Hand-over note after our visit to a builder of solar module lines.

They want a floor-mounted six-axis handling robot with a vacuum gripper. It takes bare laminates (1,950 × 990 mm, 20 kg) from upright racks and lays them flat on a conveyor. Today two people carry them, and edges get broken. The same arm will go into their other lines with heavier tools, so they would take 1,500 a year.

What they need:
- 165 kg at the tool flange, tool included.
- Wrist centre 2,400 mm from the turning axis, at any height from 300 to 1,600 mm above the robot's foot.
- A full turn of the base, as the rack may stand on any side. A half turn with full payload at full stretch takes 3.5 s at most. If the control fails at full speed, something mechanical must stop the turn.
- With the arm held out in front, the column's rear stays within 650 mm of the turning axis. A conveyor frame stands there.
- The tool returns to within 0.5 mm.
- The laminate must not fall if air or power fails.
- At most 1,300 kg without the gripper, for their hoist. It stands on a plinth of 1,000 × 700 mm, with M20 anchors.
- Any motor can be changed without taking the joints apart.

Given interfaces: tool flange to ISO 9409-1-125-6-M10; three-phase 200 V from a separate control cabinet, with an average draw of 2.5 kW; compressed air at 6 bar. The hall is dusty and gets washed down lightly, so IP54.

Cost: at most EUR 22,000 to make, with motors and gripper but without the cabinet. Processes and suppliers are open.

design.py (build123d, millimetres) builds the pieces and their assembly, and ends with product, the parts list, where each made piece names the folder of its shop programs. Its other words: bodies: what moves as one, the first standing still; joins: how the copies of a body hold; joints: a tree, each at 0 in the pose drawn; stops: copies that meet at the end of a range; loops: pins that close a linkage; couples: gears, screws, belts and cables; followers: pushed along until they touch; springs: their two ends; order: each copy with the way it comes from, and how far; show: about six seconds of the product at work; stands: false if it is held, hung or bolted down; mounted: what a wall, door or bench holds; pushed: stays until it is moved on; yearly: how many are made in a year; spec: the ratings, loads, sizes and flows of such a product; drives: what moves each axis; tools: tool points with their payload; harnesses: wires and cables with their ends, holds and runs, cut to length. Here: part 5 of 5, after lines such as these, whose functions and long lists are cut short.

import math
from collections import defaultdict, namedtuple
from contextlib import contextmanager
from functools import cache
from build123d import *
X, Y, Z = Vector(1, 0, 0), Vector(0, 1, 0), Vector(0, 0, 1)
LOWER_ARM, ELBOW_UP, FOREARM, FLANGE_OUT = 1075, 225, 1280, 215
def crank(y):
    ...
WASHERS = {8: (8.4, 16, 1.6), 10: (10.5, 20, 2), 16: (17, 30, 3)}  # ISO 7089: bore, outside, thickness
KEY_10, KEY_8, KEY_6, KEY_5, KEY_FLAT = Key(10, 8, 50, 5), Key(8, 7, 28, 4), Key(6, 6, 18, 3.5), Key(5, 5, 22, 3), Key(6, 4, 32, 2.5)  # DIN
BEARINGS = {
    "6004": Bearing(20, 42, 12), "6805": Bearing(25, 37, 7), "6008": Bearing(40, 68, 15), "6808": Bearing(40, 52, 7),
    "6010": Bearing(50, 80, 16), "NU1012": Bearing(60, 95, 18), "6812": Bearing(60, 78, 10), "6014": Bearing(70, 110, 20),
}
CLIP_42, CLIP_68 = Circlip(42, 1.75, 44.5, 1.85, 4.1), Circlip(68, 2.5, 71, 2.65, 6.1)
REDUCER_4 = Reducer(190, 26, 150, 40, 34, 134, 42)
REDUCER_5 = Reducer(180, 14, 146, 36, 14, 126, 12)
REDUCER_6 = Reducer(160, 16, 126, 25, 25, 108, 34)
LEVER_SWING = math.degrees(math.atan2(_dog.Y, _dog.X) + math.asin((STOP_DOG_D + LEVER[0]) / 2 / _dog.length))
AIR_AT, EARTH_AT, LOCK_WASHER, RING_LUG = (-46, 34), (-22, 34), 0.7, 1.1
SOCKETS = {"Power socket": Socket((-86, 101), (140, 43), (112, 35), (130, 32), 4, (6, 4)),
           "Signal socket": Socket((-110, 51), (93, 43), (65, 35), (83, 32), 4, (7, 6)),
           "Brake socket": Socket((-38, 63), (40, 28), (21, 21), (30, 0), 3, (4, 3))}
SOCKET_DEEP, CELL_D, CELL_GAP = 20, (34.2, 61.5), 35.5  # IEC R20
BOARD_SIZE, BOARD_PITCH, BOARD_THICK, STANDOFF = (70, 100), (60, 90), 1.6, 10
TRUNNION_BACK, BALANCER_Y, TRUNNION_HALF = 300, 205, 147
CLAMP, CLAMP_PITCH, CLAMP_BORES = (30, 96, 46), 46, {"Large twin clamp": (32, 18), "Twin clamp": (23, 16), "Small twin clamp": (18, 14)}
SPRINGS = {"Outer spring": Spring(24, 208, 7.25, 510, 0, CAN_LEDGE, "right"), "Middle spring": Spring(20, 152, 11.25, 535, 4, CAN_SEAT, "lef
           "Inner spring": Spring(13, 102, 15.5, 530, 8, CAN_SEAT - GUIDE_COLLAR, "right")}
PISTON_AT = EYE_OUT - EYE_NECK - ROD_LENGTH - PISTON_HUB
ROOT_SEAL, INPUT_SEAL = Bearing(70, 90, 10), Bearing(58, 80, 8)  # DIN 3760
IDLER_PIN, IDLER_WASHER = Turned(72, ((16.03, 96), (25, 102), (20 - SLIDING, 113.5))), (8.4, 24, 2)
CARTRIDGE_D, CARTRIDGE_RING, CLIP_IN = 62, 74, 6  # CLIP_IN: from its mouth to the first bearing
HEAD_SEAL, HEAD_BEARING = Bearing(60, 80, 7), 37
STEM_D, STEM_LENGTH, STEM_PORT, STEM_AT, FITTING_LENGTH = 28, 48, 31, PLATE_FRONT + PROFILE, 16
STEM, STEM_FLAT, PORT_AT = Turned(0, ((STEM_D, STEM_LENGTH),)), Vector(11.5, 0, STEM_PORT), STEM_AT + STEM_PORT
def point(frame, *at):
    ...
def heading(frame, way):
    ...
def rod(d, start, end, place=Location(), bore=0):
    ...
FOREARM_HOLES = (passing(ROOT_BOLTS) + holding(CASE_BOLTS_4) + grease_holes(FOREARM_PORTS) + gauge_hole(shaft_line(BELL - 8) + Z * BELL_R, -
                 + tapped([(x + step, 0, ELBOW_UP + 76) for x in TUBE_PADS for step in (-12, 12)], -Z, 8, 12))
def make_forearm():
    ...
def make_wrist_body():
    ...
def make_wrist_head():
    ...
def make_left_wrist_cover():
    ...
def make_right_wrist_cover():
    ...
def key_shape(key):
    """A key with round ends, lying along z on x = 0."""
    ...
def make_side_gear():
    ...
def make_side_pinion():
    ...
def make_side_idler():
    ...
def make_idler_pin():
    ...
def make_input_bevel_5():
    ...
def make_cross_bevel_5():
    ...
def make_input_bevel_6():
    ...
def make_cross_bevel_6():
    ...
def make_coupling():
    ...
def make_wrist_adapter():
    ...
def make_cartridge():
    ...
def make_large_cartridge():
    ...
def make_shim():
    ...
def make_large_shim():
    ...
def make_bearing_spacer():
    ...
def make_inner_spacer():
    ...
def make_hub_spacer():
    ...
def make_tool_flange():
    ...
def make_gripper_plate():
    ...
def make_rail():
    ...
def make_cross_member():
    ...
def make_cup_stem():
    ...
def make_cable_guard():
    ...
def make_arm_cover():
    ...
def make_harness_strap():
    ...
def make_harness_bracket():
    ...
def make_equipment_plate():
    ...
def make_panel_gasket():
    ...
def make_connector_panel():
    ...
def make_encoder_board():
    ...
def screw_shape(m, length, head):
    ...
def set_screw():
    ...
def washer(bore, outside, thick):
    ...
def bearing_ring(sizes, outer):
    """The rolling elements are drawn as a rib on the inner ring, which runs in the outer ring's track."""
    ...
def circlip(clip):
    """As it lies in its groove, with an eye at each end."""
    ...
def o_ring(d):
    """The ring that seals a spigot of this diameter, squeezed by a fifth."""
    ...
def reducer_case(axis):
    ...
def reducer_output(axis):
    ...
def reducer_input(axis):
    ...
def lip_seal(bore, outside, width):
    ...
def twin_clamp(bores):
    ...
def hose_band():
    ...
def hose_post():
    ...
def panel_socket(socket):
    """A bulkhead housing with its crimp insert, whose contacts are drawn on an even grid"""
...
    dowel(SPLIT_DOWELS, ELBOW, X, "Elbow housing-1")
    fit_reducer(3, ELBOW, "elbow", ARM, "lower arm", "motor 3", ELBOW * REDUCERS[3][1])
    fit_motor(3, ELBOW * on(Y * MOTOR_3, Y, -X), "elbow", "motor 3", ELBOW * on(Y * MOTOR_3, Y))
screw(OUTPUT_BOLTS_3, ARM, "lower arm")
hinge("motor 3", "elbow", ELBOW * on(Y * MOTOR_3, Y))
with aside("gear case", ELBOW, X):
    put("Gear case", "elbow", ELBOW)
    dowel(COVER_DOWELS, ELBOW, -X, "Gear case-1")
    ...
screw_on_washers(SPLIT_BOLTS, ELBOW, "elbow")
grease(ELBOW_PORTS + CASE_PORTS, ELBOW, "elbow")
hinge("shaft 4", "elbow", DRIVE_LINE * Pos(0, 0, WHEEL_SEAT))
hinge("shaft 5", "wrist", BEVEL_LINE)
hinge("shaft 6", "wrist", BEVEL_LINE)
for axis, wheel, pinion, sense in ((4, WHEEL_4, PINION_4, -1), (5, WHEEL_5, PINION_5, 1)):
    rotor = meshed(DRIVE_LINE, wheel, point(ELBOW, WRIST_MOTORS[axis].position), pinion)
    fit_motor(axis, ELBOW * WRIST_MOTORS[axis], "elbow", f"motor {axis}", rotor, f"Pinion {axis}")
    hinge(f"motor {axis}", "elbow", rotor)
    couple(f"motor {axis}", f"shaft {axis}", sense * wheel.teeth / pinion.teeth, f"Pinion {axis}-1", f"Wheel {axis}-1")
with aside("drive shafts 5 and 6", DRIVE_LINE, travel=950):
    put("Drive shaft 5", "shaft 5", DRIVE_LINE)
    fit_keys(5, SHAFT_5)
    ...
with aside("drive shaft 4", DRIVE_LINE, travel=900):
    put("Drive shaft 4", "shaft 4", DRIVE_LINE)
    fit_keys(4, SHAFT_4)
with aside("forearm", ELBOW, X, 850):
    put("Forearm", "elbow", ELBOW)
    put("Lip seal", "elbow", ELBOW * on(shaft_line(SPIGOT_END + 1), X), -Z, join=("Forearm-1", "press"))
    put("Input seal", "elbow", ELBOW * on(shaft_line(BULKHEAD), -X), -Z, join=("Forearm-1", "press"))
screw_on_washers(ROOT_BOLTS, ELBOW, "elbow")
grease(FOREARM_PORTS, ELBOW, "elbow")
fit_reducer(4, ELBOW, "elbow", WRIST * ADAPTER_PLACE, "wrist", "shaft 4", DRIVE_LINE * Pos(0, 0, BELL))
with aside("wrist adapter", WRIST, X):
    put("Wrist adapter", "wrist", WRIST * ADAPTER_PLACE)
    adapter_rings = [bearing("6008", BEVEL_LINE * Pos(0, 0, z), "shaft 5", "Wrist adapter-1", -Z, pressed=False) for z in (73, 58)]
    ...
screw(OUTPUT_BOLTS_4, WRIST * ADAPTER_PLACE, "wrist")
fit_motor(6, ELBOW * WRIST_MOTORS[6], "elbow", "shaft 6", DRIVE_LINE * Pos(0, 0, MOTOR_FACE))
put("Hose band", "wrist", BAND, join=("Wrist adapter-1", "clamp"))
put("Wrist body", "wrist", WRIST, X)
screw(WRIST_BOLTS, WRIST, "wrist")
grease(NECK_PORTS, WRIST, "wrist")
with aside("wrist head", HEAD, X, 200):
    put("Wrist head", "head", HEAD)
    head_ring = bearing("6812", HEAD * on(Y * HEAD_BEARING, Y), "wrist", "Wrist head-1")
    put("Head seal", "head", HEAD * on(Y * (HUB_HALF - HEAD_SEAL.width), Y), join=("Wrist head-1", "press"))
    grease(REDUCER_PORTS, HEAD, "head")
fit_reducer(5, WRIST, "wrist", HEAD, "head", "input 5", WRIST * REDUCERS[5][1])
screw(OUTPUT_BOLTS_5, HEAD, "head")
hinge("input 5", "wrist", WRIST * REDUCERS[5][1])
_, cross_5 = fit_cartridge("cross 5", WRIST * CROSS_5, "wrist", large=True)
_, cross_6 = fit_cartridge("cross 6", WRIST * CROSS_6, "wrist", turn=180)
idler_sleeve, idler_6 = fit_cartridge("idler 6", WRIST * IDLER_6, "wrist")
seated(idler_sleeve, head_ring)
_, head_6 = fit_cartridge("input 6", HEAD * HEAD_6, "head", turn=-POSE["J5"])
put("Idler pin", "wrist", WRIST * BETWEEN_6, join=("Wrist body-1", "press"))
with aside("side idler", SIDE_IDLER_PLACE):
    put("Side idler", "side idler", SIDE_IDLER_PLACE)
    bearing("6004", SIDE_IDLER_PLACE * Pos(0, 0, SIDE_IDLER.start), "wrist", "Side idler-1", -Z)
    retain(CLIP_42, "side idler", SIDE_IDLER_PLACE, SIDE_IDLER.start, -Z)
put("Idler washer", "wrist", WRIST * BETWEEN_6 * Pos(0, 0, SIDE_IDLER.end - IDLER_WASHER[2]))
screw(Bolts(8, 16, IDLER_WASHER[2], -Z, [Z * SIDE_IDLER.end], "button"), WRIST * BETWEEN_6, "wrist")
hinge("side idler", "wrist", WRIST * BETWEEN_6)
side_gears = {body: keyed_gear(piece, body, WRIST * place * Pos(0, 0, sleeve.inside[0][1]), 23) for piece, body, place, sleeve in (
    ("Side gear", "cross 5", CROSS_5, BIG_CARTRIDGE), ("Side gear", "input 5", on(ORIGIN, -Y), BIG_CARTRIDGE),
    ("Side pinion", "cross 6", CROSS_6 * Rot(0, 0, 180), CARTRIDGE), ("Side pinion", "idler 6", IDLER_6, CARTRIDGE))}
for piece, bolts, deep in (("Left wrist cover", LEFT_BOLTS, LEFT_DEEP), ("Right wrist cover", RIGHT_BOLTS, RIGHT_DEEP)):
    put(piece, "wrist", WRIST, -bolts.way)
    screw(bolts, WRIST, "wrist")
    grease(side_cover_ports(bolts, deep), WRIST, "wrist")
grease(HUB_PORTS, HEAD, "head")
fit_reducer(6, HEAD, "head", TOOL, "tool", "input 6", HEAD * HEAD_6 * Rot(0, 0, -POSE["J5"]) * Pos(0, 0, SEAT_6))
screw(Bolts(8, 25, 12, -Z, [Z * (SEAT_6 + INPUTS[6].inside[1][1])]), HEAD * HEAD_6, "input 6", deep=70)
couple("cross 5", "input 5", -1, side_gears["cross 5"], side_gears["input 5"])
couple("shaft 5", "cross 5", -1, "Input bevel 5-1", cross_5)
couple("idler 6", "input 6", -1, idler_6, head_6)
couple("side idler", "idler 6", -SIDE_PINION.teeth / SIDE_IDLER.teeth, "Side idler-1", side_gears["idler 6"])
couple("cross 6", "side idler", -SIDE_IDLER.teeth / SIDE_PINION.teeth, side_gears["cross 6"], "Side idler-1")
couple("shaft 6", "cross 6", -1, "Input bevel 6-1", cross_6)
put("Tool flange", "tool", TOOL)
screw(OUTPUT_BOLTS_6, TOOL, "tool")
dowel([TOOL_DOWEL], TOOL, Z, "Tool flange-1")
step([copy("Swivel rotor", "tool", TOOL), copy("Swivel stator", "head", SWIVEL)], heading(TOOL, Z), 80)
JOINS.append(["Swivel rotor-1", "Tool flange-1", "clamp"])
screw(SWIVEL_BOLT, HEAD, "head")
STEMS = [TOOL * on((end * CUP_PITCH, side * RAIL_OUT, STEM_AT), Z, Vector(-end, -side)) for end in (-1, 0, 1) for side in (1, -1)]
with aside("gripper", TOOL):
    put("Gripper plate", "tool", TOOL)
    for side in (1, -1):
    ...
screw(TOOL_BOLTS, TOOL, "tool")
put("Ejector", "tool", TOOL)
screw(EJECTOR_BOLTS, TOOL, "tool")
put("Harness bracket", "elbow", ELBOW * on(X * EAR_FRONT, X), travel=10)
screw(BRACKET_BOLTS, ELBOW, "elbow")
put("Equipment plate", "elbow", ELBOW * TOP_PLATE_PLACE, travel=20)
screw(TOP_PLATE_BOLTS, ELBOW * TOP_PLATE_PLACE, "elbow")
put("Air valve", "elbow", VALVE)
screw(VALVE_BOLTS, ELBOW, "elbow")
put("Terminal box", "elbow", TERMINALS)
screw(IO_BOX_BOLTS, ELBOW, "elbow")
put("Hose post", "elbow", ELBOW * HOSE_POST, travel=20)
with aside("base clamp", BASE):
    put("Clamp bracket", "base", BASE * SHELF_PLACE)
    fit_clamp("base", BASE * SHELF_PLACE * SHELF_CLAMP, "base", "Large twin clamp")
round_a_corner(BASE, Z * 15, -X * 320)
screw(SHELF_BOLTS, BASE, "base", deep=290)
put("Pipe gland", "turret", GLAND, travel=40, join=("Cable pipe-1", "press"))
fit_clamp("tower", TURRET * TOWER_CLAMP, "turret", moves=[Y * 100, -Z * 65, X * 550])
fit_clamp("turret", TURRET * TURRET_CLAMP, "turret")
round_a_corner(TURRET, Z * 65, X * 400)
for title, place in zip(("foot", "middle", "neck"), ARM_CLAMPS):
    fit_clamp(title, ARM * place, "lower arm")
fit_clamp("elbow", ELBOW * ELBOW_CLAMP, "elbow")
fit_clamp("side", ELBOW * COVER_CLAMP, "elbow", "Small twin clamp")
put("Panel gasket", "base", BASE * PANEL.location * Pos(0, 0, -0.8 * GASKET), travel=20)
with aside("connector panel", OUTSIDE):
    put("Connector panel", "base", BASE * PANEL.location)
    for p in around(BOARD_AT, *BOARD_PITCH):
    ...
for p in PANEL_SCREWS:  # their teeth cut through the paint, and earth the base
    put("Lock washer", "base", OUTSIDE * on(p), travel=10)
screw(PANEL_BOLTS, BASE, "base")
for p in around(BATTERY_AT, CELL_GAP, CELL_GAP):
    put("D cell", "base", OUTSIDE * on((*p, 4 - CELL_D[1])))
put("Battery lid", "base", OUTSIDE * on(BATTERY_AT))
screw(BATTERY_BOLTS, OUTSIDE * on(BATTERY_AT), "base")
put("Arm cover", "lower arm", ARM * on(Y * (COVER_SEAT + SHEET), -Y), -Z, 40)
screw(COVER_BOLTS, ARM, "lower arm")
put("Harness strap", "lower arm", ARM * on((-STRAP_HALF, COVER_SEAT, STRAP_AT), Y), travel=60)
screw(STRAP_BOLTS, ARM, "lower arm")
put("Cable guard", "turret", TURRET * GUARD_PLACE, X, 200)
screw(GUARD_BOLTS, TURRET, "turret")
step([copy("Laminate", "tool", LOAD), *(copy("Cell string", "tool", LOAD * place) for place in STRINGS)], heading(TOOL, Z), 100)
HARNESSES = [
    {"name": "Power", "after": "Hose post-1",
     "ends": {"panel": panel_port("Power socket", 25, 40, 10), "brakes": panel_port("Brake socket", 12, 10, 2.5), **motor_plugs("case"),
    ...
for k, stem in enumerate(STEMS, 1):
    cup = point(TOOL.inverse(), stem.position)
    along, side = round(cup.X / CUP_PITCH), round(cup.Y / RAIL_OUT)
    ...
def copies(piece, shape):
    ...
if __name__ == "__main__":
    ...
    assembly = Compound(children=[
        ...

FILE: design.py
        *copies("Forearm", make_forearm()),  # Forearm
        *copies("Lip seal", lip_seal(*ROOT_SEAL)),  # Lip seal
        *copies("Input seal", lip_seal(*INPUT_SEAL)),  # Input seal
        *copies("Washer M10", washer(*WASHERS[10])),  # Washer M10
        *copies("Screw M10x45", screw_shape(10, 45, "cap")),  # Screw M10x45
        *copies("Reducer 4 case", reducer_case(4)),  # Reducer 4 case
        *copies("Reducer 4 output", reducer_output(4)),  # Reducer 4 output
        *copies("Reducer 4 input", reducer_input(4)),  # Reducer 4 input
        *copies("O ring 146", o_ring(REDUCER_4.spigot)),  # O ring 146
        *copies("Screw M8x45", screw_shape(8, 45, "cap")),  # Screw M8x45
        *copies("Wrist adapter", make_wrist_adapter()),  # Wrist adapter
        *copies("Bearing 6008 inner", bearing_ring(BEARINGS["6008"], outer=False)),  # Bearing 6008 inner
        *copies("Bearing 6008 outer", bearing_ring(BEARINGS["6008"], outer=True)),  # Bearing 6008 outer
        *copies("Circlip 68", circlip(CLIP_68)),  # Circlip 68
        *copies("Input bevel 5", make_input_bevel_5()),  # Input bevel 5
        *copies("Bearing 6805 inner", bearing_ring(BEARINGS["6805"], outer=False)),  # Bearing 6805 inner
        *copies("Bearing 6805 outer", bearing_ring(BEARINGS["6805"], outer=True)),  # Bearing 6805 outer
        *copies("Input bevel 6", make_input_bevel_6()),  # Input bevel 6
        *copies("Screw M10x30", screw_shape(10, 30, "cap")),  # Screw M10x30
        *copies("Coupling", make_coupling()),  # Coupling
        *copies("Set screw", set_screw()),  # Set screw
        *copies("Hose band", hose_band()),  # Hose band
        *copies("Wrist body", make_wrist_body()),  # Wrist body
        *copies("Screw M10x35", screw_shape(10, 35, "cap")),  # Screw M10x35
        *copies("Wrist head", make_wrist_head()),  # Wrist head
        *copies("Bearing 6812 inner", bearing_ring(BEARINGS["6812"], outer=False)),  # Bearing 6812 inner
        *copies("Bearing 6812 outer", bearing_ring(BEARINGS["6812"], outer=True)),  # Bearing 6812 outer
        *copies("Head seal", lip_seal(*HEAD_SEAL)),  # Head seal
        *copies("Reducer 5 case", reducer_case(5)),  # Reducer 5 case
        *copies("Reducer 5 output", reducer_output(5)),  # Reducer 5 output
        *copies("Reducer 5 input", reducer_input(5)),  # Reducer 5 input
        *copies("O ring 142", o_ring(REDUCER_5.spigot)),  # O ring 142
        *copies("Screw M10x75", screw_shape(10, 75, "cap")),  # Screw M10x75
        *copies("Large shim", make_large_shim()),  # Large shim
        *copies("Large cartridge", make_large_cartridge()),  # Large cartridge
        *copies("Bearing 6004 inner", bearing_ring(BEARINGS["6004"], outer=False)),  # Bearing 6004 inner
        *copies("Bearing 6004 outer", bearing_ring(BEARINGS["6004"], outer=True)),  # Bearing 6004 outer
        *copies("Bearing spacer", make_bearing_spacer()),  # Bearing spacer
        *copies("Inner spacer", make_inner_spacer()),  # Inner spacer
        *copies("Circlip 42", circlip(CLIP_42)),  # Circlip 42
        *copies("Hub spacer", make_hub_spacer()),  # Hub spacer
        *copies("O ring 58", o_ring(CARTRIDGE_D)),  # O ring 58
        *copies("Cross bevel 5", make_cross_bevel_5()),  # Cross bevel 5
        *copies("Key 6x6", key_shape(KEY_6)),  # Key 6x6
        *copies("Shim", make_shim()),  # Shim
        *copies("Cartridge", make_cartridge()),  # Cartridge
        *copies("Cross bevel 6", make_cross_bevel_6()),  # Cross bevel 6
        *copies("Idler pin", make_idler_pin()),  # Idler pin
        *copies("Side idler", make_side_idler()),  # Side idler
        *copies("Idler washer", washer(*IDLER_WASHER)),  # Idler washer
        *copies("Side gear", make_side_gear()),  # Side gear
        *copies("Side pinion", make_side_pinion()),  # Side pinion
        *copies("Left wrist cover", make_left_wrist_cover()),  # Left wrist cover
        *copies("Screw M6x40", screw_shape(6, 40, "cap")),  # Screw M6x40
        *copies("Right wrist cover", make_right_wrist_cover()),  # Right wrist cover
        *copies("Screw M6x25", screw_shape(6, 25, "cap")),  # Screw M6x25
        *copies("Reducer 6 case", reducer_case(6)),  # Reducer 6 case
        *copies("Reducer 6 output", reducer_output(6)),  # Reducer 6 output
        *copies("Reducer 6 input", reducer_input(6)),  # Reducer 6 input
        *copies("O ring 122", o_ring(REDUCER_6.spigot)),  # O ring 122
        *copies("Tool flange", make_tool_flange()),  # Tool flange
        *copies("Swivel rotor", swivel_rotor()),  # Swivel rotor
        *copies("Swivel stator", swivel_stator()),  # Swivel stator
        *copies("Gripper plate", make_gripper_plate()),  # Gripper plate
        *copies("Rail", make_rail()),  # Rail
        *copies("Slot nut", slot_nut()),  # Slot nut
        *copies("End cap", end_cap()),  # End cap
        *copies("Cross member", make_cross_member()),  # Cross member
        *copies("Washer M8", washer(*WASHERS[8])),  # Washer M8
        *copies("Screw M8x60", screw_shape(8, 60, "cap")),  # Screw M8x60
        *copies("Cup stem", make_cup_stem()),  # Cup stem
        *copies("Screw M8x55", screw_shape(8, 55, "cap")),  # Screw M8x55
        *copies("Push fitting", push_fitting()),  # Push fitting
        *copies("Suction cup", suction_cup()),  # Suction cup
        *copies("Ejector", ejector()),  # Ejector
        *copies("Harness bracket", make_harness_bracket()),  # Harness bracket
        *copies("Equipment plate", make_equipment_plate()),  # Equipment plate
        *copies("Small twin clamp", twin_clamp(CLAMP_BORES["Small twin clamp"])),  # Small twin clamp
        *copies("Air valve", air_valve()),  # Air valve
        *copies("Terminal box", io_box()),  # Terminal box
        *copies("Hose post", hose_post()),  # Hose post
        *copies("Connector panel", make_connector_panel()),  # Connector panel
        *copies("Panel gasket", make_panel_gasket()),  # Panel gasket
        *copies("Screw M6x16", screw_shape(6, 16, "cap")),  # Screw M6x16
        *copies("Standoff", rod(4.2, 0, STANDOFF, bore=3)),  # Standoff
        *copies("Earth stud", rod(6, 0, 20)),  # Earth stud
        *copies("Lock washer", rod(11, 0, LOCK_WASHER, bore=6.4)),  # Lock washer
        *copies("Earth nut", nut_shape(10, 5.2, 6)),  # Earth nut
        *copies("Air inlet", bulkhead_union()),  # Air inlet
        *copies("Air inlet nut", nut_shape(21, 5, 16)),  # Air inlet nut
        *copies("Battery box", battery_box()),  # Battery box
        *copies("Power socket", panel_socket(SOCKETS["Power socket"])),  # Power socket
        *copies("Signal socket", panel_socket(SOCKETS["Signal socket"])),  # Signal socket
        *copies("Brake socket", panel_socket(SOCKETS["Brake socket"])),  # Brake socket
        *copies("Screw M4x10", screw_shape(4, 10, "cap")),  # Screw M4x10
        *copies("Screw M3x10", screw_shape(3, 10, "cap")),  # Screw M3x10
        *copies("Encoder board", make_encoder_board()),  # Encoder board
        *copies("Screw M3x6", screw_shape(3, 6, "cap")),  # Screw M3x6
        *copies("Screw M6x12", screw_shape(6, 12, "cap")),  # Screw M6x12
        *copies("D cell", rod(CELL_D[0], 0, CELL_D[1])),  # D cell
        *copies("Battery lid", battery_lid()),  # Battery lid
        *copies("Screw M4x16", screw_shape(4, 16, "cap")),  # Screw M4x16
        *copies("Arm cover", make_arm_cover()),  # Arm cover
        *copies("Harness strap", make_harness_strap()),  # Harness strap
        *copies("Cable guard", make_cable_guard()),  # Cable guard
        *copies("Screw M8x16", screw_shape(8, 16, "cap")),  # Screw M8x16
        *copies("Laminate", laminate()),  # Laminate
        *copies("Cell string", cell_string()),  # Cell string
    ])

# rated and peak N m at the joint, degrees a second, and the axis that the motor turns with; the reducers set the ratings.
# At full stretch the balancer takes 5 kN m off axis 2; the drive is left with 4.2 kN m there, and with 4.6 kN m at 35 degrees of lean.
# The rated torques hold up to the motors' power, 40 degrees a second on axes 2 and 3; the top speeds are for short moves.
DRIVES = {1: (3100, 7800, 110, None), 2: (5400, 13500, 110, None), 3: (4400, 11000, 110, None),
          4: (980, 2450, 150, None), 5: (980, 2450, 150, "J4"), 6: (490, 1200, 220, "J4")}  # motor 6 turns with J5 too

product = {
    "name": "Six-axis handling robot with vacuum gripper",
    "yearly": 1500,
    "pieces": PIECES,
    "bodies": dict(BODIES),
    "joins": JOINS,
    "joints": JOINTS,
    "couples": COUPLES,
    "followers": [{"joint": "stop lever", "between": ["Stop lever-1", "Table-1"], "pushed": True}],
    "stops": [{"joint": "stop lever", "at": side * LEVER_SWING, "between": ["Stop lever-1", f"Crush tube-{k}"]} for k, side in ((1, 1), (2, -1))],
    "loops": [{"between": ["piston", "lower arm"], "at": tuple(point(ARM, crank(BALANCER_Y))), "axis": tuple(heading(ARM, Y))}],
    "springs": [{"copy": f"{name}-1", "from": ["piston", tuple(point(BALANCER, PISTON_AT + spring.step, 0, 0))],
                 "to": ["balancer", tuple(point(BALANCER, spring.seat, 0, 0))]} for name, spring in SPRINGS.items()],
    "drives": [{"joint": f"J{axis}", "by": [ROTORS[axis]["case"], ROTORS[axis]["rotor"]], "rated": rated, "peak": peak, "speed": speed, "brake": True}
               | ({"with": other} if other else {}) for axis, (rated, peak, speed, other) in DRIVES.items()],
    "tools": [{"on": "Tool flange-1", "at": tuple(point(TOOL, 0, 0, FLANGE_OUT)), "payload_kg": 165}],
    "harnesses": HARNESSES,
    "order": BENCHES[0],
    "show": [
        {"move": {"J1": 60, "J2": 45, "J3": 40, "J4": 10, "J5": -25, "J6": -10}, "seconds": 1.3},
        {"move": {"J1": 120, "J2": 80, "J3": 50, "J5": -46, "J6": 80}, "seconds": 1.3},
        {"move": {"J2": 88, "J3": 46, "J5": -34}, "seconds": 0.7},
        {"move": {"J1": 60, "J2": 45, "J3": 50, "J4": 100, "J5": 35, "J6": 80}, "seconds": 1.4},
        {"move": {"J1": 0, "J2": 0, "J3": 0, "J4": 0, "J5": 0, "J6": 0}, "seconds": 1.5},
    ],
    "stands": False,
    "mounted": ["Base-1"],
    # 1170 kg of robot, 14 kg of gripper and 20 kg of laminate; the flow is one cup's vacuum passage
    "spec": {"grams": 1204000, "volts": 200, "watts": 2500, "ip": 54, "mates": [["Tool flange-1", "PCD 125"]],
             "loads": [{"on": "Tool flange-1", "newtons": 1620, "way": [0, 0, -1]}],
             "flows": [{"of": "air", "bar": 0.6, "in": tuple(point(STEMS[0], 0, 0, STEM_LENGTH + 8)),
                        "out": tuple(point(STEMS[0], STEM_FLAT + X * (FITTING_LENGTH - 2))), "bore": 2.5}]},
}
